A rental firm hires machines to cleaning contractors who wash glass and cladding above ladder height. It needs a building facade cleaning drone that carries its own water, so that nobody hangs on a rope or drags a hose upward.

Renters change every week. They set machines down hard, load them wet and drive them from site to site. One person must pack and unpack the drone without tools. The depot must be able to replace blades and legs with hand tools. The drone works over pavements, so the failure of one motor must not in itself bring it down.

It must take the firm's fleet battery and stand between the wheel arches of its vans.

The maker is a machining and sheet-metal shop. It cannot lay up carbon laminate.

| Need | Target or limit |
|---|---|
| Volume | 100 a year |
| Parts and assembly | under €9,000 each |
| Dedicated tooling | under €40,000 in all |
| Water carried | 14 kg |
| Mass with battery, no water | 30 kg at most |
| Fleet battery | 51.8 V, 20 Ah, 6 kg, 200 x 240 x 130 mm |
| Hover with full water load, spray off | 0.17 h (10 min) |
| Peak thrust | at least 1.8 times full weight |
| Spray | at least 5 L/min at 50 bar |
| Pressure rating of the spray line | 60 bar |
| Jet outlet ahead of the rotor discs | at least 250 mm |
| Space between wheel arches | 1.25 m |
| Clearance under the middle, standing full | at least 50 mm |
| Level landing with full water load | 3 g |
| Electronics | IP54, outdoors and wet |

## Design

**What the water does to the loads**

At the limits the drone weighs 30 + 14 = 44 kg, or 432 N. Thrust must then reach 1.8 x 432 = 778 N. A 3 g landing puts 44 x 9.81 x 3 / 4 = 324 N on each of four legs. The battery holds 51.8 x 20 = 1,036 Wh, so ten minutes of hovering allow about 6 kW.

The jet is a mild load. At 5.9 L/min and 55 bar the water leaves at about 105 m/s and pushes back with 0.098 kg/s x 105 = 10 N. The drone can lean against that.

**Six rotors, because one may stop**

A quadcopter has fewer parts, but each rotor would hover with 11 kg, and with one gone the other three cannot balance it. Eight propellers of the chosen size and spacing would need arms of 838 / (2 sin 22.5°) = 1,095 mm, and two more folds to make. Six sit at 838 mm, with 76 mm between neighbouring 762 mm discs.

I estimate 27 kg dry, so 41 kg full, or 67 N a rotor. At an estimated 3,200 rpm in the hover, 4,600 rpm gives 67 x (4,600 / 3,200)² = 138 N. If one motor stops, its opposite is throttled back and four still lift 552 N against 402.

Hovering takes an estimated 2.3 N m from a motor rated at 2.5. Full thrust takes 2.3 x 138 / 67 = 4.7 N m, against a peak of 5. It is direct drive, so no gearbox gets wet. We buy stator and magnet ring, and turn base, bell and shaft ourselves. Two bearings with a 12 mm bore carry each shaft. At full speed a blade pulls on its pivot with about 0.08 kg x 0.16 m x 482² = 3 kN, so a strap supports the pivot screw's upper end.

**Arms that fold level**

Arms folded downward would hang the motors about 220 mm above the floor, beside the pumps and at boot height. Folding them level keeps them up out of the way. Each outer arm swings 120° about an upright screw beside the tube, and its blades fold back along it. The folded drone fits a circle of about 1.10 m.

I size the arm for 145 N at the rotor. At the fold that makes 145 x 0.378 = 55 N m. If the hinge screw carried it alone, the fork's ears, 29.5 mm apart between centres, would each take 1.9 kN. With 9 mm of lever to the tongue's bushes that bends the 8 mm screw to about 330 MPa, which a 12.9 screw bears, with its yield of 1,080. The latch is a hook on an 8° wedge that draws the faces tight. A thumb screw drives it home and bars it from opening. A friction washer holds the folded arm.

**An airframe this shop can make**

Carbon tube and plate would be lighter, but would have to be bought in at a price that the €9,000 does not favour. Drawn 6061 tube does the job. The inner tube, 35 x 1.5 mm, sees 145 x 0.605 = 88 N m at its socket's mouth, or 69 MPa on 1,268 mm³, against a yield of about 240. The outer tube has a 1 mm wall.

Two 2.5 mm plates hold six sockets, 46 mm high, by screws and dowels. The flight moment becomes a push and pull in the plates, so neither needs ribs.

**Water low, battery above it**

A tank on top would raise 14 kg above the rotors' arms, where a rough landing tips the drone over more easily. It hangs between the legs instead, with the filler in front. The battery slides in from behind, between tank and body. Two angle beams carry both from the legs.

The tank is rotationally moulded in HDPE with a 3 mm wall. Blow moulding would need a dearer tool than 100 tanks a year can repay.

**Reaching the wall**

An aimed lance would add a motor and a moving pressure joint in the spray. The drone can turn and climb, so the lance is fixed on the centre plane and dips 2°. Its tip stands 1,410 mm ahead of centre and the discs end at 1,107, so it reaches 303 mm past them. The front 886 mm comes off by a hand nut for transport, and its fan is turned upright there.

One large pump would sit to one side. Two 3 L/min plunger pumps balance across the legs. At 60 bar the highest hoop stress is in the 20 mm tube where it is tapped M18: 6 x 18 / (2 x 1) = 54 MPa. Braided hoses feed the lance from both pumps.

**Legs, feet and the lowest fitting**

The legs are 20 x 1.5 mm 7075 tube, splayed 20°. In the 3 g landing the upper cross bolt sees 324 x 0.188 = 61 N m. The holes leave about 268 mm³ there, so 227 MPa against a yield near 500. That leaves out the cross beams, but the 2.5 mm lower plate is a soft root for such a moment and needs them. They tie left and right legs together 222 mm below the plate, with 324 x 0.202 / 0.222 = 295 N at each leg.

A tee straight under the flow meter would end 57 mm above the floor, which the sinking foam could cut to about 50. An elbow turns the line forward instead and leaves 66 mm below the lowest fitting.

**Keeping wash water off the boards**

A printed wall between the plates, a rib in the canopy and foam gaskets close off one bay. Leads pierce blind grommets. Hovering draws 5,400 / 51.8 = 104 A through a keyed plug that also serves as the isolator. Motor leads cross each fold in a conduit through bell-mouthed acetal bushes, with slack coiled in the tubes.

**A hundred a year**

Only canopy and tank get moulds. Plates and trays are laser cut, the battery tray is then bent, and tubes are sawn and drilled in jigs. Knuckles, mounts and clamps are milled, round parts turned. One leg clamp serves thirteen places. Motors' active parts, controllers, blades, pumps, hoses, sensors and plugs are bought.

**Building and mending**

The lower plate takes lance block, distribution board, bay wall and finished arms; the upper plate closes it. Landing gear, tray, tank, lance and plumbing follow, then electronics and canopy, and the propellers last. A blade comes off with its two pivot screws and strap. A leg is slower: it sits in blind pockets at both ends, so the drone is propped up, the canopy lifted, and that whole side of the landing gear unscrewed. Changing a whole arm means lifting canopy and upper plate, which is the price of sockets held from both sides.

**Verdicts**

- Volume: not shown. Tooling is light, but the hours for 600 arms a year are to be worked out.
- Cost and tooling: not costed; parts, assembly and moulds must be priced before release. Aluminium airframe, fixed lance, shared clamp and only two moulds serve them.
- Water, 14 kg: the tank should hold about 15 litres; to be tested by filling.
- Mass: not shown. The 27 kg is an estimate without outlet fuses or changed lance; all pieces are to be added up, then weighed.
- Fleet battery: its size fits, with 0.5 mm of play at each end. Whether it has the drawn plug and gives 351 A at full thrust with both pumps on is to be asked of the firm.
- Hover: to be tested. 5,400 W x 0.17 h = 918 Wh, which leaves only 11% of the pack at 41 kg. At the 44 kg limit the power rises by (44 / 41)^1.5 = 1.11, which would use nearly all of it. What the pack yields at 104 A is to be worked out; if too little, weight must come off.
- Thrust: 6 x 138 / 402 = 2.06 by estimate; to be tested.
- One motor stopped: missed as long as a short at one rotor's outlet can stop all six. Otherwise the lift suffices for a landing. Hovering on four takes 2.3 x 6 / 4 = 3.5 N m a motor, over the rated 2.5, so heat is to be tested. Both rotors that turn one way then stand on the same side, so yaw and tilt toward the stopped motor cannot be steered apart: spin order or control must change, then be tested.
- Spray: 5.9 L/min at 55 bar by the tip's size; to be tested.
- 60 bar: met in the tubes at 54 MPa against a yield of about 240; joints to be pressure tested.
- Jet outlet: met, 303 mm against 250.
- Van: met, 1.10 m against 1.25.
- Packing without tools: met, with thumb screws, latches and a hand nut. At about 21 kg without battery, one person's lift into the van is to be tried.
- Depot repairs: met with hand tools, though a leg takes its whole side of the landing gear off.
- Clearance: not shown. The skids can sink 6.5 mm before the leg fittings touch the floor. With an estimated 5 mm of sag and spring, 54 mm remain; 9 mm would reach the limit. The full tank's sag is to be measured, creep included.
- Landing: the leg passes a single one, at 227 MPa against 500. Its bolt holes can double that locally, so its life is to be worked out; its root in the plates is to be drop tested.
- IP54: to be tested.

Some weak spots remain. The rotor outlets have no fuses of their own, so a short there relies on the battery's, which would stop all six rotors. Each outlet must get a fuse that carries full thrust but blows before the battery's fuse or protection board cuts off; its rating is to be worked out and tried with a short. There are no propeller guards and no wired stop button. Barriers must therefore go out with each drone to keep people clear of the blades, which the firm has yet to accept, and the flight controller must be set to stop rotors and pumps on the ground if the radio link fails. One person then has more to pack. The tank has no baffles, so sloshing needs flight tests. The full lance should ring at about 8, 38 and 107 Hz, and in a hover with full tank the blades pass at 2 x 3,200 / 60 = 107 Hz. That needs a vibration test. A cracked lance could fall on people, so the need to work safely over pavements is missed. Its tubes or support must first be changed until no mode meets the rotors' beat in a hover, full or empty. The sizes are to be worked out and may add weight. The model that follows has neither the outlet fuses nor the changed lance yet; both, the lance's test, and the change and test of steering with one motor stopped must be done before release.

design.py (build123d, millimetres) builds the pieces and their assembly, and ends with product, the parts list, where each made piece names the folder of its shop programs. Its other words: bodies: what moves as one, the first standing still; joins: how the copies of a body hold; joints: a tree, each at 0 in the pose drawn; stops: copies that meet at the end of a range; springs: their two ends; cables: drawn only; order: each copy with the way it comes from, and how far; show: about six seconds of the product at work; yearly: how many are made in a year; spec: the ratings, loads, sizes and flows of such a product; drives: what moves each axis; tools: tool points with their payload; balances: it walks, flies, swims or balances. Part 1 of 4:

FILE: design.py
"""Six-rotor facade washing drone: folding arms, tank between the legs, two pumps and a fixed lance. Its front is -y."""
import functools
import math
from collections import namedtuple

from build123d import *


# ---- Layout
ARMS = range(6)
ARM_STEP = 60  # degrees between arms
ARM_Z = 600  # arm axes above the floor
FOLD_R = 460  # centre to the folds' butt faces
ROTOR_R = 838  # centre to the rotors
ROTOR_ANGLES = (84, 131, 50, 96, 149, 37)  # where each propeller stands; arms 1, 3 and 5 turn anticlockwise
FOLD_RANGE = 120
LATCH_RANGE = 10
LOCK_FREE = 1800  # five turns of the thumb screw free the latch
LOCK_RANGE = 6840  # nineteen, against its locking patch, take it out
BLADE_RANGE = 90  # each way
PITCH = {3: 0.5, 4: 0.7, 5: 0.8, 6: 1, 10: 1, 14: 1, 18: 1, 20: 1.5, 22: 1.5}  # ISO metric; fine from M10 up
CLEAR = {3: 3.4, 4: 4.5, 5: 5.5, 6: 6.6}  # ISO 273 medium
LEAD_IN = 0.5

PLATE_T = 2.5
PLATE_APOTHEM = 161  # centre to the sides
PLATE_CORNER = 170  # centre to the corners, which are cut off
PLATE_OPENING = 190  # in the upper plate
SOCKET_R = 128  # centre to the sockets' inner ends
SOCKET_L = 105
SOCKET_H = 46  # across the flats, and between the plates
SOCKET_D = 60  # the two flanges
SOCKET_FLANGE = 10
SOCKET_BLOCK = 40  # length between the plates
SOCKET_WAIST = 38
SNOUT_D = 48
SNOUT_L = 74  # where the taper starts
SNOUT_TIP = 39
SOCKET_WAY = 33  # for the leads
SOCKET_SEAT = 42  # where the tube ends
SOCKET_SCREWS = [(x, y) for x in (5, 35) for y in (-14, 14)]
SOCKET_DOWELS = [(-1, 5), (-1, 35), (1, 35)]  # lower or upper flat, and place along the socket
DOWEL = (4, 8)  # ISO 2338
DOWEL_PRESS = 0.02  # in the socket
DOWEL_PLAY = 0.1  # in the plates
MAST_R = 192  # a screw or antenna mast pins each tube here
DECK_Z = ARM_Z - SOCKET_H / 2
ROOF_Z = ARM_Z + SOCKET_H / 2
BELLY_Z = DECK_Z - PLATE_T
ROOF_TOP = ROOF_Z + PLATE_T
CANOPY_APOTHEM = 164
CANOPY_CORNER = 173
CANOPY_WALL = 2
CANOPY_EAVE = 630  # where the skirt meets the dome
CANOPY_DRAFT = 3  # degrees that the skirt flares
CANOPY_DOME = [(CANOPY_EAVE, 1), (647, 0.87), (664, 0.67), (677, 0.44), (682, 0.28)]  # height, share of the outline
SPINE_HALF = 58
SPINE_ROWS = [(171, 633, 653), (120, 659, 674), (60, 680, 687), (0, 685, 690)]  # y, shoulder, crest
NOSE_GROOVES = (-14, 14)  # x
GROOVE_W = 3
GROOVE_DEPTH = 0.6
GROOVE_Z = (580, 660)
PANEL_ANGLES = (30, 150, 210, 330)
PANEL_W = 76
PANEL_TOP = 621
RELIEF = 2.5  # nose, tail and panels stand out by this
WELL_AT = (148, 36)  # the canopy's screw wells
WELL_D = 11
WELL_FLOOR = 2.5
WELL_H = 40
WELL_HOLE = 4
WELL_WASHER = 0.8
CLINCH_HOLE = 4.2  # for an M3 self-clinching nut
SPACER_OD = 12  # between the plates, over the legs
SPACER_PILOT = (8, 2)  # stands in the lower plate
BAY_APOTHEM = 116  # a wall between the plates and a rib in the canopy shut the electronics in
BAY_CORNER = 120  # centre to the flats that face the arms
BAY_WALL = 2
BAY_RIB = (1.2, 0.6)  # width at its edge, and degrees of draft
BAY_FLANGE = (3, -5)  # outer and inner edge of flanges and gaskets, from the wall's outside
BAY_GASKET = 3  # free
BAY_GAP = 2  # squeezed
BAY_EAR = 18  # two ears locate the wall on plate spacers
BAY_HOLE = 25  # each arm's grommet; an XT60 passes its bore
BAY_BORE = 19
BAY_VENT = 12
GROMMETS = [(0, 92), (75, -45), (-75, -45)]  # battery leads, right pump, left pump
GROMMET_HOLE = 30
GROMMET_BORE = 24
GROMMET_RIM = 3
GROMMET_SKIN = 0.8
GROMMET_LIP = 2

# ---- Electronics
BOARD_APOTHEM = 66
BOARD_T = 1.6
BOARD_CORNER = 6
STANDOFF_L = 15
BOARD_Z = DECK_Z + STANDOFF_L
BOARD_TOP = BOARD_Z + BOARD_T
BOARD_SCREWS = [(x, y) for x in (-55, 55) for y in (-32, 32)]
BOARD_LUGS = [(-11, 22), (11, 22)]  # minus, plus
LUG_PITCH = 16  # two screws keep each lug from turning
LUG_SCREWS = [(x, y + d) for x, y in BOARD_LUGS for d in (0, LUG_PITCH)]
LUG_PALM = (12, -7, 23)  # width, heel, toe
LUG_BARREL = (10, 14)  # with its shrink sleeve
BOARD_HOLE = 3.2
LUG_HOLE = 5.3
LUG_T = 2
LUG_WASHER = 1.2
XT60_R = 50
XT60_SIZE = (17, 15.5, 8.2)  # AMASS XT60PW
XT60_PLUG_L = 12
XT60_PIN_R = 51.5
XT60_PITCH = 7.2
XT60_HOLE = 2.7
XT30_PITCH = 5
XT30_HOLE = 1.8
PLUG_GRIP = 0.04  # a plug is this much larger than its socket
XT30_AT = [(36, -20), (-36, -20), (0, -44)]  # right pump, left pump, power module
XT30_SIZE = (10.2, 5.2, 10)  # AMASS XT30UPB
XT30_PLUG_H = 8
PLUG_DEPTH = 6
PLUG_WALL = 1
SIGNAL_PLUG = (9, 5, 0)  # keyed and latching, up to four poles
SUPPLY_PLUG = (6, 5, 0)  # two poles for the radar's 12 V; no signal plug enters its socket
SIGNAL_PLUG_L = 5
COAX_PLUG = (3.6, 2.4, 5)  # MMCX: body, nose, length; it passes the masts' tapped holes
COAX_GRIP = 0.01  # its snap ring is left off
PORT_PITCH = 13
PORT_ROWS = (5.5, 13)
SHELF_SIZE = (80, 212, 2)  # the electronics tray
SHELF_SCREWS = [(x, y) for x in (-25, 25) for y in (-98, 98)]
SHELF_SLOTS = (-86, -32, 32, 86)  # y of the slots for leads
SHELF_SLOT = (44, 8)
SHELF_Z = ROOF_TOP + STANDOFF_L
SHELF_TOP = SHELF_Z + SHELF_SIZE[2]
CONTROLLER = (72, 46, 19)
PAD_T = 3
POWER_MODULE = (54, 40, 14)
RECEIVER = (52, 42, 15)
MODULE_Y = 60  # power module behind, receiver ahead
CAMERA_AT = (30, -141)
LAMP_AT = (30, 141)
POD = (28, 28, 26)  # case of camera and tail lamp
POD_SCREWS = (-7, 7)
RADAR = (70, 56, 16)
RADAR_Z = 415
RADAR_SCREWS = (-24, 24)

# ---- Arms
TUBE_D = 35
INNER_WALL = 1.5
OUTER_WALL = 1
TUBE_BORE = 35.2  # in the slit clamps, for drawn tube of +-0.15
BOND_BORE = 35.3  # where the tube is bonded
TUBE_LEAD_HOLE = 20  # under the speed controller; its XT60 passes
TUBE_WHIP_HOLE = 6  # in the side, where the tube bends least
TUBE_DRAIN = 3
KEEL_W = 16  # the slit keel under each tube clamp
KEEL_Z = 22.5  # depth between its lugs
LUG_Z = 26  # depth of the pinch screws
LUG_R = 6
SLIT = 2
BLEND = 5.5  # seen from the end
SIDE_BLEND = 4.5  # seen from the side
KNUCKLE_D = 40
KNUCKLE_BLEND = 8.2
KNUCKLE_WAY = 32  # for the leads
BUSH_BORE = 20  # a bell-mouthed bush in each knuckle guides the leads over the fold
BUSH_MOUTH = 5  # radius
BUSH_FLANGE = 1.5  # caught under the tube's end
CONDUIT = (13, 50)  # diameter, and how far it reaches into each knuckle
BUTT_RELIEF = 0.2  # the faces butt on the side away from the hinge only
KNUCKLE_SEAT = 12  # butt face to the tube's end
BUSH_SEAT = KNUCKLE_SEAT - BUSH_FLANGE
BUSH_OUTSIDE = [(KNUCKLE_WAY / 2 - 0.1, LEAD_IN), (KNUCKLE_WAY / 2 - 0.1, BUSH_SEAT), (TUBE_D / 2, BUSH_SEAT), (TUBE_D / 2, KNUCKLE_SEAT)]
BUSH_INSIDE = [(BUSH_BORE / 2 + 2, KNUCKLE_SEAT), (BUSH_BORE / 2, KNUCKLE_SEAT - 2), (BUSH_BORE / 2, LEAD_IN, BUSH_MOUTH)]
INNER_L = 102
OUTER_L = 46
INNER_LUGS = (-90, -52, -14)  # x from the butt faces; the outer knuckle is bonded
INNER_PIN_X = -72  # locating screw
OUTER_PIN_X = 36  # locating screw
RIB_W = 20  # the rib on top carries latch and catch
PAD_Z = 22  # top of the rib
WEB_L = 26  # the web carries the hinge's ear
WEB_H = 36
HINGE_Y = 31  # hinge beside the tube's axis
EAR_R = 10
EAR_TOE = 4.5
EAR_RELIEF = EAR_R + 0.3
HORN_R = 22  # the horns of two ears meet face to face at the full fold
HORN_HEEL = 29  # where the horn's back leaves the web
SCOOP_R = 5.5  # between ear and horn
SCOOP_ANGLE = 47
FORK_GAP = 23
FORK_FLOOR = 18
FORK_R = 3
HINGE_PIN = 8
HINGE_PIN_L = 40
TONGUE = 20
HINGE_BUSH = (10, 9.5, 15, 1)  # composite, in the tongue: outside, length, flange, wall
FRICTION_WASHER = (15.2, 2 * EAR_R, (FORK_GAP - TONGUE) / 2)  # under the tongue; it holds a folded arm with 3.5 N m
HINGE_SLEEVE = 12  # slides in the upper ear and brings the disc spring's force down on the tongue
SLEEVE_FOOT = TONGUE / 2 + HINGE_BUSH[3]
SLEEVE_TOP = 20
SLEEVE_OUTSIDE = [(HINGE_SLEEVE / 2 - 0.3, SLEEVE_FOOT), (HINGE_SLEEVE / 2 - 0.02, SLEEVE_FOOT + 0.3), (HINGE_SLEEVE / 2 - 0.02, WEB_H / 2 + 0.5), (8.5, WEB_H / 2 + 0.5), (8.5, SLEEVE_TOP)]
DISC_SPRING = (8.2, 16, 0.9, 1.25)  # DIN 2093 A 16: bore, outside, thickness, free height
DISC_FITTED = 1  # the locknut sets it to 980 N
HINGE_HEAD = SLEEVE_TOP + DISC_FITTED
HINGE_SHIM = 2  # reaches 1 past the shoulder's end, which leaves the nut room to draw
PIN_PLAY = 0.04  # off the shoulders of hinge and latch screws
LATCH_X = -16  # the lever's pivot
LATCH_Z = 28
LATCH_W = 10
LATCH_PLAY = 0.2  # each side
LATCH_PIN = 5
CHEEK_R = 6.5
CATCH_X = (8, 16)  # the lug that the hook falls behind, level with the pivot
CATCH_Z = 30
CATCH_EDGE = 1
CATCH_BLEND = 3.2
WEDGE = 8  # degrees; hook and catch meet on a self-locking wedge that draws the butt faces tight
HOOK_Z = 26
LEVER_HEEL = PAD_Z + 0.5  # clear of the rib, so that the wedge takes up wear
LOCK_X = -34  # a thumb screw jacks the lever's tail up: it drives the wedge home and bars the latch from opening
LOCK_SCREW = (5, 16, 20, 4)  # DIN 653: thread, length, head, its height
LOCK_BOSS = (28.5, 37)  # the lever's underside and top there
SPRING_X = -47
SPRING_D = 7
SPRING_WIRE = 0.7
SPRING_SEAT = 1.5  # depth of each pocket
SPRING_POCKET = 7.6
SPRING_FREE = 17
SPRING_COILS = 6
LEVER_BELLY = 32  # underside over the spring
SPRING_FITTED = LEVER_BELLY - PAD_Z + 2 * SPRING_SEAT
LEVER_TAIL = -60
LEVER_TOE = LATCH_Z + (PAD_Z - LATCH_Z - (LEVER_TAIL - LATCH_X) * math.sin(math.radians(LATCH_RANGE))) / math.cos(math.radians(LATCH_RANGE))  # meets the rib when the latch is open
WEDGE_AT = lambda z: (CATCH_X[1] + (LATCH_Z - z) * math.tan(math.radians(WEDGE)), z)
LEVER = [(LEVER_TAIL, 40, 2), (LEVER_TAIL, LEVER_TOE), (-56, LEVER_TOE), (-54, LEVER_BELLY, 2), (-42, LEVER_BELLY, 2), (-39, LOCK_BOSS[0], 2), (-29, LOCK_BOSS[0], 4), (-20, 23, 3), (-7, 23, 2),
         (-5, LEVER_HEEL), (-2, LEVER_HEEL), (-2, LEVER_BELLY, 2), (*WEDGE_AT(LEVER_BELLY), 2), WEDGE_AT(HOOK_Z), (18.5, HOOK_Z), (26, 33, 1), (23, 38.5, 3), (-14, 38.5), (-22, LOCK_BOSS[1], 6),
         (-46, LOCK_BOSS[1], 6), (-50, 40, 3)]  # x, z, corner radius: thumb pad, toe, spring, screw, pivot, heel, hook and its ramp
INNER_TUBE_R = SOCKET_R + SOCKET_SEAT
OUTER_TUBE_R = FOLD_R + KNUCKLE_SEAT
INNER_TUBE_L = FOLD_R - KNUCKLE_SEAT - INNER_TUBE_R
COIL_R = 10  # the leads lie in loose coils in the tubes
COIL_PITCH = 76
CLIP_R = 283  # the clips for the radio antennas
CLIP_W = 10
CLIP_WALL = 3
CLIP_EAR = (10, 32)  # width, top
WHIP_R = 306
CLIP_FOOT = (-34, -28)  # bottom, top
WHIP_STUD = 10
WHIP_D = 6
WHIP_L = 86
MAST_TALL = 90
MAST_SHORT = 40
GNSS_D = 56
RTK_D = 32

# ---- Motor mount and motor, heights from the arm's axis
MOUNT_X = (-58, 34)  # from the rotor's axis
MOUNT_D = 42
MOUNT_LUGS = (-44, -12, 20)
MOUNT_GAPS = [(a + b) / 2 for a, b in zip(MOUNT_LUGS, MOUNT_LUGS[1:])]  # cross slits part the clamp into three bands
MOUNT_GAP = 3
MOUNT_PIN = (4, 10)  # a set screw under the motor enters a hole in the tube and sets the rotor's axis upright
FLANGE_Z = 20.5  # underside of the mount's flange
MOUNT_TOP = 26
MOUNT_WELL = 24  # room for the shaft's screw
MOUNT_FLANGE = [(MOUNT_X[0], 22), (-36, 22, 8), (-22, 31, 8), (22, 31, 8), (MOUNT_X[1], 22)]  # x, half width, corner radius
MOTOR_SCREWS = [(x, y) for x in (-15, 15) for y in (-26, 26)]
ESC_SCREWS = [(-52, -11), (-52, 11)]
OUTER_TUBE_L = ROTOR_R + MOUNT_X[1] - OUTER_TUBE_R
LEAD_X = -76  # where the leads leave the tube
ESC_X = (-92, -57)  # the speed controller
ESC_W = 52
ESC_H = 26
ESC_FOOT = 3
ESC_FINS = 7
PHASE_PLUG = (21, 8.5, 0)  # AMASS MR60
PHASE_PLUG_L = 6
PHASE_Z = 37.5
PLUG = [(0, 4), (14.5, 4), (14.5, -10), (15.8, -10), (16.35, -9.4), (16.35, 0), (20, 0), (20, 4), (17, 7), (0, 7)]  # radius, height: closes the tube's end
LOW_BEARING = (12, 17.1, 17.7, 28, 8)  # 6001: bore, inner ring, outer ring, outside, width
TOP_BEARING = (12, 15.8, 16.4, 24, 6)  # 6901
LOW_Z = 24
TOP_Z = 56
WAVE_H = 1  # the wave washer as fitted
SPIGOT_D = 36  # centres the motor
SPIGOT_SEAT = 2.3
STATOR_D = 81
STATOR_Z = 42
STATOR_H = 20
STATOR_BORE = 32
SLOTS = 36
MAGNETS = 42
RING_D = 91  # the black band of the rotor ring
RING_REBATE = 87  # bonded into the bell's skirt
RING_BORE = 85
RING_Z = 41
SKIRT_Z = 53
BELL_Z = TOP_Z + TOP_BEARING[4]  # the bell's nose on the upper bearing
BELL_TOP = 78
EDGE = 0.3  # chamfer of the bearings' rings
BASE_TOP = 66
BASE_FLANGE = 34
BASE_VENT_R = 29
BASE_VENT_D = 14
BASE_OUTSIDE = [(17.5, LOW_Z), (17.98, 24.5), (17.98, MOUNT_TOP), (37, MOUNT_TOP), (42, 31), (42, BASE_FLANGE), (18, BASE_FLANGE), (18, STATOR_Z),
                (15.98, STATOR_Z), (15.98, 65.5), (15.5, BASE_TOP)]  # radius, height
BASE_INSIDE = [(14.5, LOW_Z), (13.99, 24.5), (13.99, 32), (12.5, 32), (12.5, 54), (12.02, 55), (12.02, BELL_Z + WAVE_H), (10, BELL_Z + WAVE_H), (10, BASE_TOP)]  # 6001 pressed and bonded below, 6901 bonded above
BELL_OUTSIDE = [(45, SKIRT_Z), (45, 67), (40, 72), (40, 76.5), (38.5, BELL_TOP)]
BELL_BORE = 13  # 0.04 under the shaft's seat
BELL_NOSE = 15.5
BELL_ROOMS = [(83, 67), (72, 73)]  # diameter and roof of the rooms over the coils
VENT_R = 29
VENT_W = 9
VENT_ARC = 28  # degrees
BELL_INSIDE = [(43.9, SKIRT_Z), (43.52, 53.4), (43.52, BELL_Z), (BELL_BORE / 2, BELL_Z), (BELL_BORE / 2, BELL_TOP - LEAD_IN), (BELL_BORE / 2 + LEAD_IN, BELL_TOP)]
SHAFT = [(5.5, 24.5), (6, 25), (6, 62.5), (6.52, 63.5), (6.52, BELL_TOP), (8.98, BELL_TOP), (8.98, 80.5), (8.5, 81)]
SPACER_D = 15.5
SPACER_BORE = 12.2
SHAFT_HEAD = 18  # centres the hub
HUB_T = 7
HUB_W = 26
HUB_PAD = (28, 42)
HUB_STOP_W = 22  # the block that stops the blades
HUB_SCREWS = [(x, y) for x in (-9, 9) for y in (-16, 16)]
PIVOT_X = 30  # shaft to the blades' pivots
ROOT_T = 7.7
BLADE_WASHER = 1
BLADE_SHIM = 0.5
SLEEVE_D = 10
SLEEVE_L = 10
STRAP_T = 4
HUB_TOP = BELL_TOP + HUB_T
BLADE_SPRING = SLEEVE_L - BLADE_WASHER - ROOT_T - BLADE_SHIM  # a curved washer's 70 N hold a folded blade with 0.25 N m; its weight makes 0.11
CURVED_WASHER = (10.2, 21, 0.5, 1.4)  # bore, outside, thickness, free height
BLADE_Z = HUB_TOP + BLADE_SPRING + BLADE_SHIM + ROOT_T / 2
STRAP_Z = HUB_TOP + SLEEVE_L
BLADE = [(16, 23, 7, 0, 0.5), (28, 27, 7, 5, 0.48), (52, 48, 7, 19, 0.42), (85, 69, 6.5, 20, 0.37), (125, 72, 5.5, 16, 0.36), (185, 62, 4.5, 12, 0.36),
         (250, 48, 3.4, 9, 0.35), (305, 35, 2.5, 8, 0.33), (337, 24, 1.8, 7, 0.25), (351, 12, 1.2, 7, 0)]  # 30 x 11 inch: span, chord, thickness, angle, share ahead of the axis

# s runs up the leg from the skid's axis
SKID_X = 320
SKID_Z = 20
SKID_L = 588
LEG_Y = 70
SPLAY = 20  # degrees
LEG_D = 20
LEG_WALL = 1.5
LEG_BORE = 20.2  # in sockets, tees and clamps, for drawn tube of +-0.1
SIN = math.sin(math.radians(SPLAY))
COS = math.cos(math.radians(SPLAY))
FOAM_D = 40
FOAM_BORE = 19.4  # stretched over the skid
FOAM_L = 160
FITTING_W = 27  # sockets, tees and clamps
FITTING_R = 9
TEE_H = 46
TEE_SEAT = 13  # where the leg ends
TEE_SHOULDER = 14
TEE_BOLT = 33
HIP_S = (BELLY_Z - SKID_Z) / COS  # the leg sockets' seat under the lower plate
HIP_SEAT = 18  # where the leg ends
HIP_L = 54
HIP_HEAD = 16
HIP_HEAD_W = 57
HIP_BOLT = 40
HIP_SCREW_Y = 20
HIP_X = SKID_X - HIP_S * SIN
LEG_L = round(HIP_S - HIP_SEAT - TEE_SEAT)
HIP_SCREWS = [(x, y + d) for x in (HIP_X, -HIP_X) for y in (-LEG_Y, LEG_Y) for d in (-HIP_SCREW_Y, HIP_SCREW_Y)]
CLAMP_H = 14
CLAMP_EAR = 24
CLAMP_SCREW_Y = 18
CLAMP_BACK = 9
SHEET_T = 2
BEND_R = 3
BEAM_S = 360  # the cross beams' clamps
PUMP_CLAMP_S = (165, 285)
PLUG_S = 450  # the battery plug's clamp
HOLDER_FOOT = 7.5  # of the battery's socket
HOLDER_T = 4
HOLDER_Y = 12  # where the socket starts
MAIN_PLUG = (44, 18, 26)
MAIN_PLUG_DEPTH = 12
MAIN_PLUG_WALL = 2
MAIN_SCREWS = [(-12, 7), (12, 7)]  # across and along the socket
TIE_S = 440  # the leads are tied to the legs here
TIE_X = -14.2  # middle of the tied leads
BEAM = 20  # legs of the two angles that tie the sides together and carry tank and battery
BEAM_L = 384
BEAM_Y = LEG_Y + FITTING_W / 2  # they lie on their clamps' flats
HANGER_Y = 95  # the screws through tray and beams
TRAY_Z = 363.5
TRAY_HALF = 150
TRAY_SCREWS = [(x, y) for x in (-140, 140) for y in (-HANGER_Y, HANGER_Y)]
APRON_X = 48  # either side of the radar the tray's front is folded down over the tank's deck
APRON_L = 30
RADAR_FLANGE = (80, 68)  # width, height
BEAM_SCREW_X = SKID_X - BEAM_S * SIN - CLAMP_SCREW_Y * COS
BEAM_SCREW_Z = SKID_Z + BEAM_S * COS - CLAMP_SCREW_Y * SIN
TRAY_WINDOWS = [(x, y) for x in (-46, 46) for y in (-62, 16, 94)]
TRAY_WINDOW = (70, 60, 12)
BATTERY = (200, 240, 130)
BATTERY_Y = 15
BATTERY_PLAY = 0.5  # at each end, between the tray's lip and the stop; the straps hold it down between them
TRAY_Y = (-118, BATTERY_Y + BATTERY[1] / 2 + BATTERY_PLAY - BEND_R)
TRAY_LIP = 13
STOP = (15, 180)  # legs and length of the angle ahead of the battery
STOP_Y = BATTERY_Y - BATTERY[1] / 2 - BATTERY_PLAY
STOP_SCREWS = [(x, STOP_Y - 9) for x in (-70, 70)]
BELT_Y = (-23, 55)  # the battery's straps
BELT_W = 25
BELT_T = 1.5
BATTERY_PAD = (220, 14, 2)
BATTERY_PAD_X = (-89, 89)
TRAY_TOP = TRAY_Z + SHEET_T
BATTERY_Z = TRAY_TOP + BATTERY_PAD[2]
PUMP_PLATE = (168, 150)
PUMP_PLATE_S = 225
PUMP_SCREWS = [(y, s) for y in (-26, 26) for s in (180, 220)]
PUMP_WINDOWS = [(-60, 0), (60, 0)]
PUMP_SLOT = (84, 26)
PUMP_S = (135, 255)  # bottom, top
PUMP_HEAD_S = 212
PUMP_D = 48
PUMP_HEAD = 50
PUMP_INLET_S = 235
PUMP_FOOT = 6
PLATE_X = -FITTING_W / 2 - SHEET_T
PUMP_X = PLATE_X - PUMP_HEAD / 2 - 2

# ---- Tank: the skin lies TANK_ROUND outside these corners
TANK_WALL = 3
TANK_ROUND = 8
TANK_TOP = 340
TANK_BOTTOM = 152
CHANNEL_R = 34  # two channels stiffen the deck
CHANNEL_DEPTH = 5
TANK_BELLY = [(149, -127, 286), (149, 152, 286), (138, -122, 298), (138, 147, 298), (52, -228, 302), (52, -228, 240), (92, -126, 178), (92, 118, 178),
              (40, -20, TANK_BOTTOM + TANK_ROUND), (40, 60, TANK_BOTTOM + TANK_ROUND)]  # half width, y, z
TANK_DECK = [(141, -118, 286), (141, 144, 286), (136, -114, TANK_TOP - TANK_ROUND), (136, 140, TANK_TOP - TANK_ROUND)]
TANK_SADDLE = [(135, -55, 270), (135, 125, 270), (116, -45, 182), (116, 112, 182)]
FILLER_Y = -222
FILLER_D = 110
FILLER_TOP = 346
FILLER_FOOT = 229
FILLER_SLOPE = 31  # degrees, of the column's foot
FILLER_HOLE = 80
TANK_NUTS = [(x, y) for x in (-120, 120) for y in (-HANGER_Y, HANGER_Y)]
NUT_HOLE = 9
NUT_HEAD = 1.5
NUT_THREAD = (-7.5, -17)
TANK_SPACER = TRAY_Z - SHEET_T - TANK_TOP - NUT_HEAD
TANK_STUD = 16
BREATHER_Y = sum(BELT_Y) / 2  # lets the air out of the deck, which lies above the filler's throat
BREATHER_HOLE = 12
NECK_THREAD = 90  # M90 x 3
NECK_PITCH = 3
NECK_H = 20
NECK_BORE = 72
GASKET_T = 2
GASKET_SQUEEZE = 0.4
NECK_OUTSIDE = [(39.9, -3), (39.9, 0), (47, 0), (47, 2), (42.5, 2), (42.5, 8), (NECK_THREAD / 2, 8), (NECK_THREAD / 2, 18), (43, NECK_H)]  # its flange is spin-welded to the tank
CAP_D = 112
CAP_Z = 6
CAP_ROOF = NECK_H + GASKET_T - GASKET_SQUEEZE
CAP_TOP = 34
VENT_HOLE = 6
CAP_DISH = [(44, CAP_TOP), (38, 28), (10, 25), (VENT_HOLE / 2, 25)]
CAP_CROWN = 9
CAP_FLUTES = 16  # for a wet hand
FLUTE = (12, 3, 11)  # diameter, depth, lower end
OUTLET_Y = 20
OUTLET_HOLE = 26
OUTLET_THREAD = 20  # M20 x 1.5
OUTLET_L = 16
METER_L = 44
OUTLET_SEAL = 1.5  # free
OUTLET_GAP = 1.2  # squeezed
OUTLET = [(12.9, 3), (12.9, 0), (19, 0), (19, -4), (14, -4), (14, -OUTLET_L)]
HOSE_D = 12
HOSE_BORE = 9
HOSE_GRIP = 14  # depth in a push-in fitting
METER_Z = TANK_BOTTOM - OUTLET_L - OUTLET_GAP
ELBOW_DROP = 15  # from the flow meter's mouth to the elbow's axis
ELBOW_ARM = 24
TEE_Y = -70  # between the front legs
TEE_Z = METER_Z - METER_L - ELBOW_DROP  # elbow, drop hose and tee lie level, well above the skids
TEE_ARM = 24
DROP_Y = OUTLET_Y - ELBOW_ARM + HOSE_GRIP  # the drop hose's end in the elbow
DROP_L = DROP_Y - (TEE_Y + TEE_ARM - HOSE_GRIP)
INLET_L = 34
SUCTION_WAY = [(130, -92, 96), (194, -114, 118), (214, -128, 152)]  # rises from the tee to a pump, no bend under R 45
PRESSURE_D = 10
PRESSURE_BORE = 5
CRIMP_L = 30
STUD_L = 8  # DIN 3852, of fittings and hose ends
SEAL_T = 1
PRESSURE_WAY = [(168, 0, 345), (143, 0, 470), (112, 0, 538)]  # from a pump to the lance

# ---- Lance; z runs forward along it from the front of its block
LANCE_AT = (0, -155, 553)
LANCE_DIP = 2  # degrees
LANCE_D = 20
FRONT_D = 16
LANCE_WALL = 1.5
BLOCK_L = 110
BLOCK_W = 28
BLOCK_RING = 16  # width of each clamp ring
BLOCK_BOTTOM = -23
BLOCK_BAR = 11.5
BLOCK_PINCH = -17
BLOCK_SCREWS = [(x, y) for x in (-9, 9) for y in (-127, -75)]
PORT_Z = LANCE_AT[1] / math.cos(math.radians(LANCE_DIP))  # the hoses' ports, under the body's centre
MANIFOLD_D = 28
MANIFOLD_L = 26
MANIFOLD_AF = 22
LANCE_WAY = 6
ROOT_THREAD = 18  # the fittings are screwed into the tubes' tapped ends, and sealed on thread and pilot with anaerobic compound
FRONT_THREAD = 14
STUB_L = 22
STUB_THREAD = 13
STUB_PLAY = 0.15  # round the pilot
RELIEF_W = 2  # behind a thread of pitch 1
RELIEF_DEPTH = 0.8
ROOT_L = 500
JOINER_L = 50  # the whole coupling, where the front tube comes off by hand for transport and its fan is turned upright
JOINER_D = 23
JOINER_AF = 21
UNION = (22, 14)  # pressure washer coupling M22 x 1.5 with a 14 mm spigot
UNION_Z = (12, 15, 28, 32)  # the body's end, the thread's start, the joiner's face, the collar's front
UNION_NUT = (27, 17, 36)  # diameter, back, front
UNION_COLLAR = 19.8
UNION_GROOVE = (11.6, 16, 18.1)  # for an O-ring 11 x 1.5
FRONT_L = 790
FERRULE_L = 18
FERRULE_D = 17
FERRULE_AF = 15  # also of the coupling's spigot
SPIGOT_FLATS = 10
NOZZLE_NECK = (10.7, 1.5)  # behind the collar, it keeps the O-ring below the gland's lead-in
NOZZLE_GROOVE = (-NOZZLE_NECK[1] - RELIEF_W, -NOZZLE_NECK[1])  # the thread's relief, which carries the O-ring
TAIL_L = NOZZLE_NECK[1] + 11  # with the nozzle's M10 x 1
NOZZLE_GLAND = (10.8, 0.2 - NOZZLE_GROOVE[0])  # in the ferrule's mouth, for an O-ring 8 x 1.5
GLAND_LEAD = 1.1  # length of the lead-in, ISO 3601-2
GLAND_ANGLE = 20  # degrees of the lead-in
GLAND_EDGE = 0.3  # radius of its two edges
ROOT_Z = PORT_Z + MANIFOLD_L / 2
JOINER_Z = ROOT_Z + ROOT_L
FERRULE_Z = JOINER_Z + JOINER_L + FRONT_L
NOZZLE_Z = FERRULE_Z + FERRULE_L
NOZZLE_L = 36
NOZZLE_WAY = 4
NOZZLE_COLLAR = 15
NOZZLE_AF = 13
TIP = (5, 5, 6, 4)  # the fan tip's thread, its length, the hexagon, its height
ORIFICE = 1.2  # a 25 degree fan, 440 wide at 1 m: 5.9 L/min at 5.5 MPa


def stub(d, shoulder=0, way=-1):
    """A fitting's end in a lance tube, from its tip to its shoulder: pilot, thread and relief."""
    pilot, relief = (d - PITCH[d]) / 2 - STUB_PLAY, d / 2 - RELIEF_DEPTH
    return [(r, shoulder + way * z) for r, z in ((pilot - LEAD_IN, STUB_L), (pilot, STUB_L - 1), (pilot, STUB_THREAD + 0.7), (d / 2, STUB_THREAD), (d / 2, RELIEF_W), (relief, RELIEF_W), (relief, 0))]


MANIFOLD = [(13, -MANIFOLD_L), (MANIFOLD_D / 2, 1 - MANIFOLD_L), (MANIFOLD_D / 2, 0), *stub(ROOT_THREAD, 0, 1)[::-1]]
JOINER = [*stub(ROOT_THREAD), (JOINER_D / 2, 0), (JOINER_D / 2, UNION_Z[0]), (9.8, UNION_Z[0]), (9.8, UNION_Z[1]), (UNION[0] / 2, UNION_Z[1]), (UNION[0] / 2, UNION_Z[2] - 1), (UNION[0] / 2 - 1, UNION_Z[2])]
JOINER_INSIDE = [(UNION[1] / 2 + 0.6, UNION_Z[2]), (UNION[1] / 2, UNION_Z[2] - 1.5), (UNION[1] / 2, UNION_Z[0] - 1), (LANCE_WAY / 2, UNION_Z[0] - 1)]
SPIGOT_R = UNION[1] / 2 - 0.04
SPIGOT = [(SPIGOT_R - LEAD_IN, UNION_Z[0]), (SPIGOT_R, UNION_Z[0] + 1), (SPIGOT_R, UNION_Z[2]), (UNION_COLLAR / 2, UNION_Z[2]), (UNION_COLLAR / 2, UNION_Z[3]), (FERRULE_D / 2, UNION_Z[3]),
          (FERRULE_D / 2, JOINER_L), *stub(FRONT_THREAD, JOINER_L, 1)[::-1]]
NUT_OUTSIDE = [(UNION_NUT[0] / 2 - 1, UNION_NUT[1]), (UNION_NUT[0] / 2, UNION_NUT[1] + 1), (UNION_NUT[0] / 2, UNION_NUT[2] - 2), (UNION_NUT[0] / 2 - 2, UNION_NUT[2])]  # knurled
NUT_INSIDE = [(UNION[0] / 2, UNION_NUT[1]), (UNION[0] / 2, UNION_Z[2]), (UNION[0] / 2 + 0.2, UNION_Z[2]), (UNION[0] / 2 + 0.2, UNION_Z[3]), (FERRULE_D / 2 + 0.25, UNION_Z[3]), (FERRULE_D / 2 + 0.25, UNION_NUT[2])]
FERRULE = [*stub(FRONT_THREAD), (FERRULE_D / 2, 0), (FERRULE_D / 2, 10), (NOZZLE_COLLAR / 2 - 0.2, FERRULE_L)]
FERRULE_INSIDE = [(NOZZLE_GLAND[0] / 2 + GLAND_LEAD * math.tan(math.radians(GLAND_ANGLE)), FERRULE_L, GLAND_EDGE), (NOZZLE_GLAND[0] / 2, FERRULE_L - GLAND_LEAD, GLAND_EDGE),
                  (NOZZLE_GLAND[0] / 2, FERRULE_L - NOZZLE_GLAND[1])]
NOZZLE = [(4.3, -TAIL_L), (5, 0.7 - TAIL_L), (5, NOZZLE_GROOVE[0]), *[(5 - RELIEF_DEPTH, z) for z in NOZZLE_GROOVE], (NOZZLE_NECK[0] / 2, NOZZLE_GROOVE[1]), (NOZZLE_NECK[0] / 2, 0),
          (NOZZLE_COLLAR / 2, 0), (NOZZLE_COLLAR / 2, 5), (4.5, 6), (4.5, 18), (3.6, NOZZLE_L)]  # M10 x 1, groove, neck, collar, cone

# ---- Holes: mouth, direction into the piece, size, depth, "drill", "ream" or "tap", and whether it breaks through
Bore = namedtuple("Bore", "at way d depth kind through", defaults=("drill", True))
UP, DOWN, RIGHT, LEFT, BACK, FRONT = (0, 0, 1), (0, 0, -1), (1, 0, 0), (-1, 0, 0), (0, 1, 0), (0, -1, 0)
TAP_RUNOUT = 2  # pitches of core hole under a blind thread


def pinch(at, way, near, far):
    """A pinch screw's holes: clear through the near ear, tapped in the far one."""
    return [Bore(at, way, CLEAR[4], near + SLIT / 2), Bore(tuple(Vector(at) + Vector(way) * (near + SLIT)), way, 4, far, "tap")]


def keel_holes(lugs):
    return [hole for x in lugs for hole in pinch((x, -KEEL_W / 2, -LUG_Z), BACK, (KEEL_W - SLIT) / 2, (KEEL_W - SLIT) / 2)]


def locating_hole(x):
    return Bore((x, 0, PAD_Z), DOWN, 3, 6, "tap")


def lance_holes(d, length):
    return [Bore((0, 0, z), way, d, STUB_THREAD + 2, "tap", False) for z, way in ((0, UP), (length, DOWN))]


HINGE_TOP = (0, HINGE_Y, WEB_H / 2)
SOCKET_HOLES = [Bore((side * SOCKET_H / 2, y, x), (-side, 0, 0), 5, 9, "tap", False) for side in (1, -1) for x, y in SOCKET_SCREWS] + [
    Bore((SOCKET_H / 2, 0, MAST_R - SOCKET_R), LEFT, 6, 7, "tap")] + [Bore((side * SOCKET_H / 2, 0, x), (-side, 0, 0), DOWEL[0] - DOWEL_PRESS, 7, "ream") for side, x in SOCKET_DOWELS]
INNER_HOLES = keel_holes(INNER_LUGS) + [locating_hole(INNER_PIN_X), Bore((LATCH_X, -RIB_W / 2, LATCH_Z), BACK, LATCH_PIN, RIB_W + 1, "ream"),
                                        Bore(HINGE_TOP, DOWN, HINGE_PIN, WEB_H, "ream"), Bore(HINGE_TOP, DOWN, HINGE_SLEEVE, (WEB_H - FORK_GAP) / 2, "ream")]
OUTER_HOLES = [locating_hole(OUTER_PIN_X), Bore((0, HINGE_Y, TONGUE / 2), DOWN, HINGE_BUSH[0], TONGUE, "ream")]
LEVER_HOLES = [Bore((LATCH_X, -LATCH_W / 2, LATCH_Z), BACK, LATCH_PIN, LATCH_W, "ream"), Bore((LOCK_X, 0, LOCK_BOSS[0]), UP, LOCK_SCREW[0], LOCK_BOSS[1] - LOCK_BOSS[0], "tap")]
MOUNT_HOLES = keel_holes(MOUNT_LUGS) + [Bore((x, y, MOUNT_TOP), DOWN, CLEAR[4], MOUNT_TOP - FLANGE_Z) for x, y in MOTOR_SCREWS] + [
    Bore((x, y, MOUNT_TOP), DOWN, 3, 6, "tap", False) for x, y in ESC_SCREWS] + [Bore((MOUNT_GAPS[0], 0, MOUNT_TOP), DOWN, *MOUNT_PIN, "tap")]
BASE_HOLES = [Bore((x, y, MOUNT_TOP), UP, 4, BASE_FLANGE - MOUNT_TOP, "tap") for x, y in MOTOR_SCREWS] + [
    Bore((BASE_VENT_R * math.cos(math.radians(a)), BASE_VENT_R * math.sin(math.radians(a)), MOUNT_TOP), UP, BASE_VENT_D, BASE_FLANGE - MOUNT_TOP) for a in (20, 90, 160, 200, 270, 340)]
BELL_HOLES = [Bore((x, y, BELL_ROOMS[1][1]), UP, 3, BELL_TOP - BELL_ROOMS[1][1], "tap") for x, y in HUB_SCREWS]
SHAFT_HOLES = [Bore((0, 0, SHAFT[0][1]), UP, 5, 13, "tap", False)]
HUB_HOLES = [Bore((x, y, HUB_T), DOWN, CLEAR[3], HUB_T) for x, y in HUB_SCREWS] + [Bore((x, 0, HUB_T), DOWN, 6, HUB_T, "tap") for x in (-PIVOT_X, PIVOT_X)] + [
    Bore((0, 0, HUB_T + SLEEVE_L - 0.2), DOWN, SHAFT_HEAD, HUB_T + SLEEVE_L - 0.2, "ream")]
INNER_TUBE_HOLES = [Bore((r - INNER_TUBE_R, 0, TUBE_D / 2), DOWN, d, 4) for r, d in ((MAST_R, 6.1), (FOLD_R + INNER_PIN_X, 3.1))] + [
    Bore((WHIP_R - INNER_TUBE_R, -TUBE_D / 2, 0), BACK, TUBE_WHIP_HOLE, 4)]
OUTER_TUBE_HOLES = [Bore((r - OUTER_TUBE_R, 0, TUBE_D / 2), DOWN, d, 6) for r, d in ((FOLD_R + OUTER_PIN_X, 3.1), (ROTOR_R + LEAD_X, TUBE_LEAD_HOLE), (ROTOR_R + MOUNT_GAPS[0], MOUNT_PIN[0] + 0.1))] + [
    Bore((ROTOR_R + MOUNT_GAPS[1] - OUTER_TUBE_R, 0, -TUBE_D / 2), UP, TUBE_DRAIN, 4)]
LEG_HOLES = [Bore((LEG_D / 2, 0, s - TEE_SEAT), LEFT, 4.2, LEG_D) for s in (TEE_BOLT, HIP_S - HIP_BOLT)]
SKID_HOLES = [Bore((LEG_D / 2, y, 0), LEFT, 4.2, LEG_D) for y in (-LEG_Y, LEG_Y)]
TEE_HOLES = [Bore((FITTING_W / 2, 0, s), LEFT, CLEAR[4], FITTING_W) for s in (0, TEE_BOLT)] + [
    Bore((0, -FITTING_W / 2, 0), BACK, LEG_BORE, FITTING_W, "ream"), Bore((0, 0, TEE_H), DOWN, LEG_BORE, TEE_H - TEE_SEAT, "pocket", False)]
HIP_HOLES = [Bore((FITTING_W / 2, 0, -HIP_BOLT), LEFT, CLEAR[4], FITTING_W), Bore((0, 0, -HIP_L), UP, LEG_BORE, HIP_L - HIP_SEAT, "pocket", False)] + [
    Bore((0, y, 0), (-SIN, 0, -COS), 5, 10.5, "tap", False) for y in (-HIP_SCREW_Y, HIP_SCREW_Y)]
CLAMP_HOLES = pinch((-FITTING_W / 2, CLAMP_SCREW_Y, 0), RIGHT, (FITTING_W - SLIT) / 2, CLAMP_BACK - SLIT / 2) + [Bore((0, 0, CLAMP_H / 2), DOWN, LEG_BORE, CLAMP_H, "ream")]
BEAM_HOLES = [Bore((x, 0, TRAY_Z - BEAM_SCREW_Z), BACK, CLEAR[4], SHEET_T) for x in (-BEAM_SCREW_X, BEAM_SCREW_X)] + [
    Bore((x, y - BEAM_Y, 0), UP, CLEAR[d], SHEET_T) for places, d in ((TANK_NUTS, 6), (TRAY_SCREWS, 4)) for x, y in places if y > 0]
STOP_HOLES = [Bore((x, STOP_Y - y, 0), UP, CLEAR[4], SHEET_T) for x, y in STOP_SCREWS]
LANCE = Pos(LANCE_AT) * Rot(90 + LANCE_DIP, 0, 0)
BLOCK_PINCHES = (-BLOCK_RING / 2, BLOCK_RING / 2 - BLOCK_L)

BLOCK_HOLES = [hole for z in BLOCK_PINCHES for hole in pinch((BLOCK_W / 2, BLOCK_PINCH, z), LEFT, (BLOCK_W - SLIT) / 2, (BLOCK_W - SLIT) / 2)] + [
    Bore((0, 0, 0), DOWN, LEG_BORE, BLOCK_L, "ream")] + [
    Bore(tuple((LANCE.inverse() * Pos(x, y, BELLY_Z)).position), (0, -math.cos(math.radians(LANCE_DIP)), math.sin(math.radians(LANCE_DIP))), 4, 10, "tap") for x, y in BLOCK_SCREWS]
ROOT_HOLES, FRONT_HOLES = lance_holes(ROOT_THREAD, ROOT_L), lance_holes(FRONT_THREAD, FRONT_L)
MANIFOLD_HOLES = [Bore((MANIFOLD_AF / 2, 0, -MANIFOLD_L / 2), LEFT, 10, MANIFOLD_AF, "tap"), Bore((0, 0, STUB_L), DOWN, LANCE_WAY, STUB_L + MANIFOLD_L / 2)]
FERRULE_HOLES = [Bore((0, 0, FERRULE_L), DOWN, 10, TAIL_L + 2, "tap", False), Bore((0, 0, FERRULE_L), DOWN, LANCE_WAY, FERRULE_L + STUB_L)]
NOZZLE_HOLES = [Bore((0, 0, -TAIL_L), UP, NOZZLE_WAY, TAIL_L + NOZZLE_L), Bore((0, 0, NOZZLE_L), DOWN, TIP[0], TIP[1] + 2, "tap", False)]
TANK_HOLES = [Bore((x, y, TANK_TOP), DOWN, NUT_HOLE, 6) for x, y in TANK_NUTS] + [
    Bore((0, OUTLET_Y, TANK_BOTTOM), UP, OUTLET_HOLE, 6), Bore((0, FILLER_Y, FILLER_TOP), DOWN, FILLER_HOLE, 6), Bore((0, BREATHER_Y, TANK_TOP), DOWN, BREATHER_HOLE, 6)]
ON_BASE, UNDER_TOP = (Align.CENTER, Align.CENTER, Align.MIN), (Align.CENTER, Align.CENTER, Align.MAX)


# ---- Features that many pieces share
def drill(holes):
    """Cuts the holes; a blind tapped one gets its core hole and the drill's point."""
    for hole in holes:
        with Locations(Plane(hole.at, z_dir=hole.way)):
            Cylinder(hole.d / 2, hole.depth, align=ON_BASE, mode=Mode.SUBTRACT)
        if not hole.through and hole.kind != "pocket":
            core, deep = (hole.d - PITCH[hole.d], hole.depth + TAP_RUNOUT * PITCH[hole.d]) if hole.kind == "tap" else (hole.d, hole.depth)
            spin([(0, 0), (core / 2, 0), (core / 2, deep), (0, deep + core / 2 * math.tan(math.radians(20)))], Plane(hole.at, z_dir=hole.way), Mode.SUBTRACT)


def lead_in(hole, both_ends=False):
    """Chamfers a bore's mouth."""
    for at, way in [(Vector(hole.at), Vector(hole.way)), (Vector(hole.at) + Vector(hole.way) * hole.depth, -Vector(hole.way))][:1 + both_ends]:
        spin([(0, 0), (hole.d / 2 + LEAD_IN, 0), (hole.d / 2, LEAD_IN), (0, LEAD_IN)], Plane(at, z_dir=way), Mode.SUBTRACT)


def outline(points, plane=Plane.XY):
    """A sketch through (u, v) or (u, v, corner radius)."""
    with BuildSketch(plane) as sketch:
        with BuildLine():
            Polyline([p[:2] for p in points], close=True)
        make_face()
        for u, v, radius in (p for p in points if len(p) > 2):
            fillet(sketch.vertices().sort_by_distance((u, v, 0))[0], radius)
    return sketch.sketch


def spin(profile, at=Plane.XY, mode=Mode.ADD):
    """Revolves (radius, height) about the plane's normal."""
    revolve(outline(profile, Plane(at.origin, at.x_dir, -at.y_dir)), Axis(at.origin, at.z_dir), mode=mode)


def bored(profile, bore=0):
    return [(bore / 2, profile[0][1]), *profile, (bore / 2, profile[-1][1])]


def slab(x, y, z, mode=Mode.ADD):
    """A block between the given limits."""
    with Locations((sum(x) / 2, sum(y) / 2, sum(z) / 2)):
        Box(abs(x[1] - x[0]), abs(y[1] - y[0]), abs(z[1] - z[0]), mode=mode)


def both(size):
    return -size / 2, size / 2


def turned_to(x, y, angle):
    return tuple(Vector(x, y).rotate(Axis.Z, angle))[:2]


def body_outline(apothem, corner, share=1):
    """A hexagon whose corners are cut off square to the arms."""
    half = (apothem - corner * math.cos(math.radians(ARM_STEP / 2))) / math.sin(math.radians(ARM_STEP / 2))
    return [turned_to(corner * share, side * half * share, ARM_STEP * k) for k in ARMS for side in (-1, 1)]


def tube(d, wall, length, plane=Plane.XY, holes=()):
    with BuildPart() as part:
        with BuildSketch(plane):
            Circle(d / 2)
            Circle(d / 2 - wall, mode=Mode.SUBTRACT)
        extrude(amount=length)
        drill(holes)
    return part.part


def ring(bore, d, height, edge=0):
    with BuildPart() as part:
        add(tube(d, (d - bore) / 2, height))
        if edge:
            chamfer(part.edges().filter_by(GeomType.CIRCLE), edge)
    return part.part


# ---- Body
SOCKET_PATTERN = [turned_to(SOCKET_R + x, y, ARM_STEP * k) for k in ARMS for x, y in SOCKET_SCREWS]
WELLS = [turned_to(*WELL_AT, ARM_STEP * k) for k in ARMS]
POD_PATTERN = [(x, y + d) for x, y in (CAMERA_AT, LAMP_AT) for d in POD_SCREWS]
FLOOR_DOWELS, ROOF_DOWELS = ([turned_to(SOCKET_R + x, 0, ARM_STEP * k) for k in ARMS for flat, x in SOCKET_DOWELS if flat == side] for side in (-1, 1))
FLOOR_HOLES = [Bore((x, y, PLATE_T), DOWN, DOWEL[0] + DOWEL_PLAY, PLATE_T) for x, y in FLOOR_DOWELS]
ROOF_HOLES = [Bore((x, y, PLATE_T), DOWN, d, PLATE_T) for places, d in ((WELLS, CLINCH_HOLE), (ROOF_DOWELS, DOWEL[0] + DOWEL_PLAY)) for x, y in places]
BAY_PORTS = [Plane((*turned_to(BAY_CORNER, 0, ARM_STEP * k), ARM_Z), UP, turned_to(1, 0, ARM_STEP * k)) for k in ARMS]
BAY_VENT_AT = Plane((0, BAY_APOTHEM, ARM_Z), UP, BACK)


def body_plate(patterns, holes):
    with BuildPart() as plate:
        with BuildSketch():
            add(outline([(*p, 6) for p in body_outline(PLATE_APOTHEM, PLATE_CORNER)]))
            for places, d in [(SOCKET_PATTERN, CLEAR[5]), *patterns]:
                with Locations(places):
                    Circle(d / 2, mode=Mode.SUBTRACT)
        extrude(amount=PLATE_T)
        drill(holes)
    return plate.part


def make_lower_plate():
    return body_plate([(HIP_SCREWS, SPACER_PILOT[0] + 0.2), (BLOCK_SCREWS, CLEAR[4]), (BOARD_SCREWS + POD_PATTERN, CLEAR[3]), (GROMMETS, GROMMET_HOLE)], FLOOR_HOLES)


def make_upper_plate():
    return body_plate([(HIP_SCREWS, CLEAR[5]), ([(0, 0)], PLATE_OPENING), (SHELF_SCREWS, CLEAR[3])], ROOF_HOLES)


SPACER = [(SPACER_PILOT[0] / 2 - LEAD_IN, -SPACER_PILOT[1]), (SPACER_PILOT[0] / 2, LEAD_IN - SPACER_PILOT[1]), (SPACER_PILOT[0] / 2, 0), (SPACER_OD / 2, 0), (SPACER_OD / 2, SOCKET_H)]


def make_plate_spacer():
    return turned(bored(SPACER, CLEAR[5]))


def bay_band(outer, inner, z, height, draft=0):
    """A band round the electronics, between two distances from the outside of the bay's wall; with draft it thickens upward."""
    edge = lambda grown, level: outline([(*p, 12 + grown) for p in body_outline(BAY_APOTHEM + grown, BAY_CORNER + grown)], Plane.XY.offset(level))
    with BuildPart() as band:
        for grown, side, mode in ((outer, 1, Mode.ADD), (inner, -1, Mode.SUBTRACT)):
            if draft:
                loft([edge(grown, z), edge(grown + side * height * math.tan(math.radians(draft)), z + height)], ruled=True, mode=mode)
            else:
                extrude(edge(grown, z), height, dir=UP, mode=mode)
    return band.part


def make_bay_wall():
    foot, top = DECK_Z + BAY_GAP, ROOF_Z - BAY_GAP
    bands = [bay_band(0, -BAY_WALL, foot, top - foot), *[bay_band(*BAY_FLANGE, z, BAY_WALL) for z in (foot, top - BAY_WALL)]]
    x, y = HIP_X, LEG_Y - HIP_SCREW_Y
    with BuildPart() as wall:
        add(bands)
        with BuildSketch(Plane.XY.offset(foot)):
            with Locations((x, y), (-x, -y)):
                SlotCenterToCenter(4, BAY_EAR, rotation=ARM_STEP / 2)
                Circle(SPACER_OD / 2 + 0.25, mode=Mode.SUBTRACT)
        extrude(amount=BAY_WALL)
        drill([Bore(at.origin, -at.z_dir, BAY_VENT if at is BAY_VENT_AT else BAY_HOLE, BAY_WALL) for at in (*BAY_PORTS, BAY_VENT_AT)])
    return wall.part


def make_bay_gasket():
    return bay_band(*BAY_FLANGE, 0, BAY_GASKET)


def make_electronics_tray():
    with BuildPart() as tray:
        with BuildSketch():
            RectangleRounded(*SHELF_SIZE[:2], 10)
            with Locations(SHELF_SCREWS):
                Circle(CLEAR[3] / 2, mode=Mode.SUBTRACT)
            with Locations([(0, y) for y in SHELF_SLOTS]):
                SlotOverall(*SHELF_SLOT, mode=Mode.SUBTRACT)
        extrude(amount=SHELF_SIZE[2])
    return tray.part


def make_distribution_board():
    with BuildPart() as board:
        with BuildSketch() as shape:
            RegularPolygon(BOARD_APOTHEM, 6, major_radius=False, rotation=ARM_STEP / 2)
            fillet(shape.vertices(), BOARD_CORNER)
            large = [turned_to(XT60_PIN_R, y, ARM_STEP * k) for k in ARMS for y in both(XT60_PITCH)]
            small = [(x + pin, y) for x, y in XT30_AT for pin in both(XT30_PITCH)]
            for places, d in ((BOARD_SCREWS, BOARD_HOLE), (LUG_SCREWS, LUG_HOLE), (large, XT60_HOLE), (small, XT30_HOLE)):
                with Locations(places):
                    Circle(d / 2, mode=Mode.SUBTRACT)
        extrude(amount=BOARD_T)
    return board.part


def flare(z):
    """How far the canopy's sides stand out from their place at the eave."""
    return (CANOPY_EAVE - z) * math.tan(math.radians(CANOPY_DRAFT))


def flank(angle, reach):
    """The plane of a flared side that looks toward the angle; its y runs up from the eave."""
    return Plane(Rot(0, 0, angle) * Pos(reach, 0, CANOPY_EAVE) * Rot(0, 90 - CANOPY_DRAFT, 90))


def canopy_body(wall):
    """Skirt, faceted dome, side panels and the arched spine; with a wall, the room inside them."""
    foot, eave = BELLY_Z - wall, CANOPY_EAVE - wall * 0.4
    edge = lambda z: (CANOPY_APOTHEM - wall + flare(z), CANOPY_CORNER - wall + flare(z))
    half = lambda z: SPINE_HALF - wall + flare(z)
    arches = []
    for y, shoulder, crest in [(-y, *z) for y, *z in SPINE_ROWS] + SPINE_ROWS[-2::-1]:
        with BuildSketch(Plane.XZ.offset(-y * (1 - wall / SPINE_ROWS[0][0]))) as arch:
            with BuildLine():
                left, right = (-half(shoulder - wall), shoulder - wall), (half(shoulder - wall), shoulder - wall)
                Polyline(left, (-half(foot), foot), (half(foot), foot), right)
                ThreePointArc(right, (0, crest - wall * 1.1), left)
            make_face()
        arches.append(arch.sketch)
    with BuildPart() as spine:
        loft(arches)
        for angle in (90, 270):
            split(bisect_by=flank(angle, CANOPY_APOTHEM + RELIEF - wall), keep=Keep.BOTTOM)
    with BuildPart() as panel:
        low, high = (PANEL_W / 2 - wall + flare(z) for z in (foot, PANEL_TOP))
        extrude(outline([(-low, foot), (low, foot), (high, PANEL_TOP - wall, 6 - wall), (-high, PANEL_TOP - wall, 6 - wall)], Plane.YZ.offset(CANOPY_APOTHEM - 10)), 20, dir=RIGHT)
        split(bisect_by=flank(0, CANOPY_APOTHEM + RELIEF - wall), keep=Keep.BOTTOM)
    with BuildPart() as body:
        loft([outline(body_outline(*edge(eave), share), Plane.XY.offset(z - wall * (1.1 - 0.7 * share))) for z, share in CANOPY_DOME])
        loft([outline(body_outline(*edge(z)), Plane.XY.offset(z)) for z in (foot, eave)])
        add([spine.part, *[Rot(0, 0, angle) * panel.part for angle in PANEL_ANGLES]])
    return body.part


def well(d, floor):
    with BuildPart() as cones:
        with Locations([(x, y, floor) for x, y in WELLS]):
            Cone(d / 2, d / 2 + flare(CANOPY_EAVE - WELL_H), WELL_H, align=ON_BASE)
    return cones.part


def canopy_skin():
    """The body with its screw wells, and the grooves up nose and tail."""
    outside, wells = canopy_body(0), well(WELL_D, ROOF_TOP + WELL_FLOOR)
    with BuildPart() as skin:
        add(outside)
        add(wells, mode=Mode.SUBTRACT)
        low, high = (GROOVE_W / 2 + (flare(BELLY_Z) - flare(z)) / 4 for z in GROOVE_Z)
        for angle in (90, 270):
            for x in NOSE_GROOVES:
                corners = [(x - low, GROOVE_Z[0]), (x + low, GROOVE_Z[0]), (x + high, GROOVE_Z[1]), (x - high, GROOVE_Z[1])]
                extrude(outline([(u, z - CANOPY_EAVE) for u, z in corners], flank(angle, CANOPY_APOTHEM + RELIEF)), GROOVE_DEPTH, both=True, mode=Mode.SUBTRACT)
    return skin.part


def make_canopy():
    rib = bay_band((BAY_RIB[0] - BAY_WALL) / 2, -(BAY_RIB[0] + BAY_WALL) / 2, ROOF_TOP + BAY_GAP, 2 * WELL_H, BAY_RIB[1])  # seals on the upper plate's gasket
    skin, room = canopy_skin(), canopy_body(CANOPY_WALL) - well(WELL_D + 2 * CANOPY_WALL, ROOF_TOP) - rib
    with BuildPart() as canopy:
        add(skin)
        add(room, mode=Mode.SUBTRACT)
        with Locations([(x, y, ROOF_TOP) for x, y in WELLS]):
            Cylinder(WELL_HOLE / 2, WELL_FLOOR, align=ON_BASE, mode=Mode.SUBTRACT)
        low, high = (SNOUT_D / 2 + 0.5 + flare(z) for z in (BELLY_Z, ROOF_Z))
        for k in ARMS:  # notches over the arm sockets
            plane = Plane.YZ.rotated((0, 0, ARM_STEP * k)).offset(CANOPY_CORNER)
            extrude(outline([(-low, BELLY_Z), (low, BELLY_Z), (high, ROOF_Z + 0.5, 3), (-high, ROOF_Z + 0.5, 3)], plane), 5, both=True, mode=Mode.SUBTRACT)
    return canopy.part


# ---- Arm
SOCKET_OUTSIDE = [(SOCKET_D / 2, 0), (SOCKET_D / 2, SOCKET_FLANGE), (SOCKET_WAIST / 2, SOCKET_FLANGE), (SOCKET_WAIST / 2, SOCKET_BLOCK - SOCKET_FLANGE),
                  (SOCKET_D / 2, SOCKET_BLOCK - SOCKET_FLANGE), (SOCKET_D / 2, SOCKET_BLOCK), (SNOUT_D / 2, SOCKET_BLOCK), (SNOUT_D / 2, SNOUT_L), (SNOUT_TIP / 2, SOCKET_L)]
SOCKET_INSIDE = [(BOND_BORE / 2 + LEAD_IN, SOCKET_L), (BOND_BORE / 2, SOCKET_L - LEAD_IN), (BOND_BORE / 2, SOCKET_SEAT), (SOCKET_WAY / 2, SOCKET_SEAT),
                 (SOCKET_WAY / 2, LEAD_IN), (SOCKET_WAY / 2 + LEAD_IN, 0)]


def make_arm_socket():
    with BuildPart() as socket:
        spin(SOCKET_OUTSIDE + SOCKET_INSIDE)
        slab(both(SOCKET_H), both(2 * SOCKET_D), (0, SOCKET_L), Mode.INTERSECT)
        drill(SOCKET_HOLES)
    return socket.part


def make_inner_tube():
    return tube(TUBE_D, INNER_WALL, INNER_TUBE_L, Plane.YZ, INNER_TUBE_HOLES)


def make_outer_tube():
    return tube(TUBE_D, OUTER_WALL, OUTER_TUBE_L, Plane.YZ, OUTER_TUBE_HOLES)


def clamp_section(d, x, top_w, top_z, blend=BLEND):
    """End view of a tube clamp: a ring, a keel for the pinch screws, and a rib or flange on top."""
    with BuildSketch(Plane.YZ.offset(x)) as section:
        Circle(d / 2)
        with Locations((0, -(LUG_Z + LUG_R) / 2)):
            Rectangle(KEEL_W, LUG_Z + LUG_R)
        with Locations((0, sum(top_z) / 2)):
            Rectangle(top_w, top_z[1] - top_z[0])
        fillet([v for v in section.vertices() if abs(math.hypot(v.X, v.Y) - d / 2) < 1e-4 and abs(v.Y) > 1], blend)
    return section.sketch


def clamp_side(x, top, lugs, cheek=False):
    """Side view of a tube clamp: the keel is scalloped to a round lug at each screw."""
    with BuildSketch(Plane.XZ) as side:
        with Locations((sum(x) / 2, (top - KEEL_Z) / 2)):
            Rectangle(x[1] - x[0] + 40, top + KEEL_Z)
        with Locations([(at, -LUG_Z) for at in lugs]):
            Circle(LUG_R)
        if cheek:
            with Locations((LATCH_X, LATCH_Z)):
                Circle(CHEEK_R)
        fillet([v for v in side.vertices() if x[0] < v.X < x[1] and min(abs(v.Y + KEEL_Z), abs(v.Y - top)) < 1e-4], SIDE_BLEND)
    return side.sketch
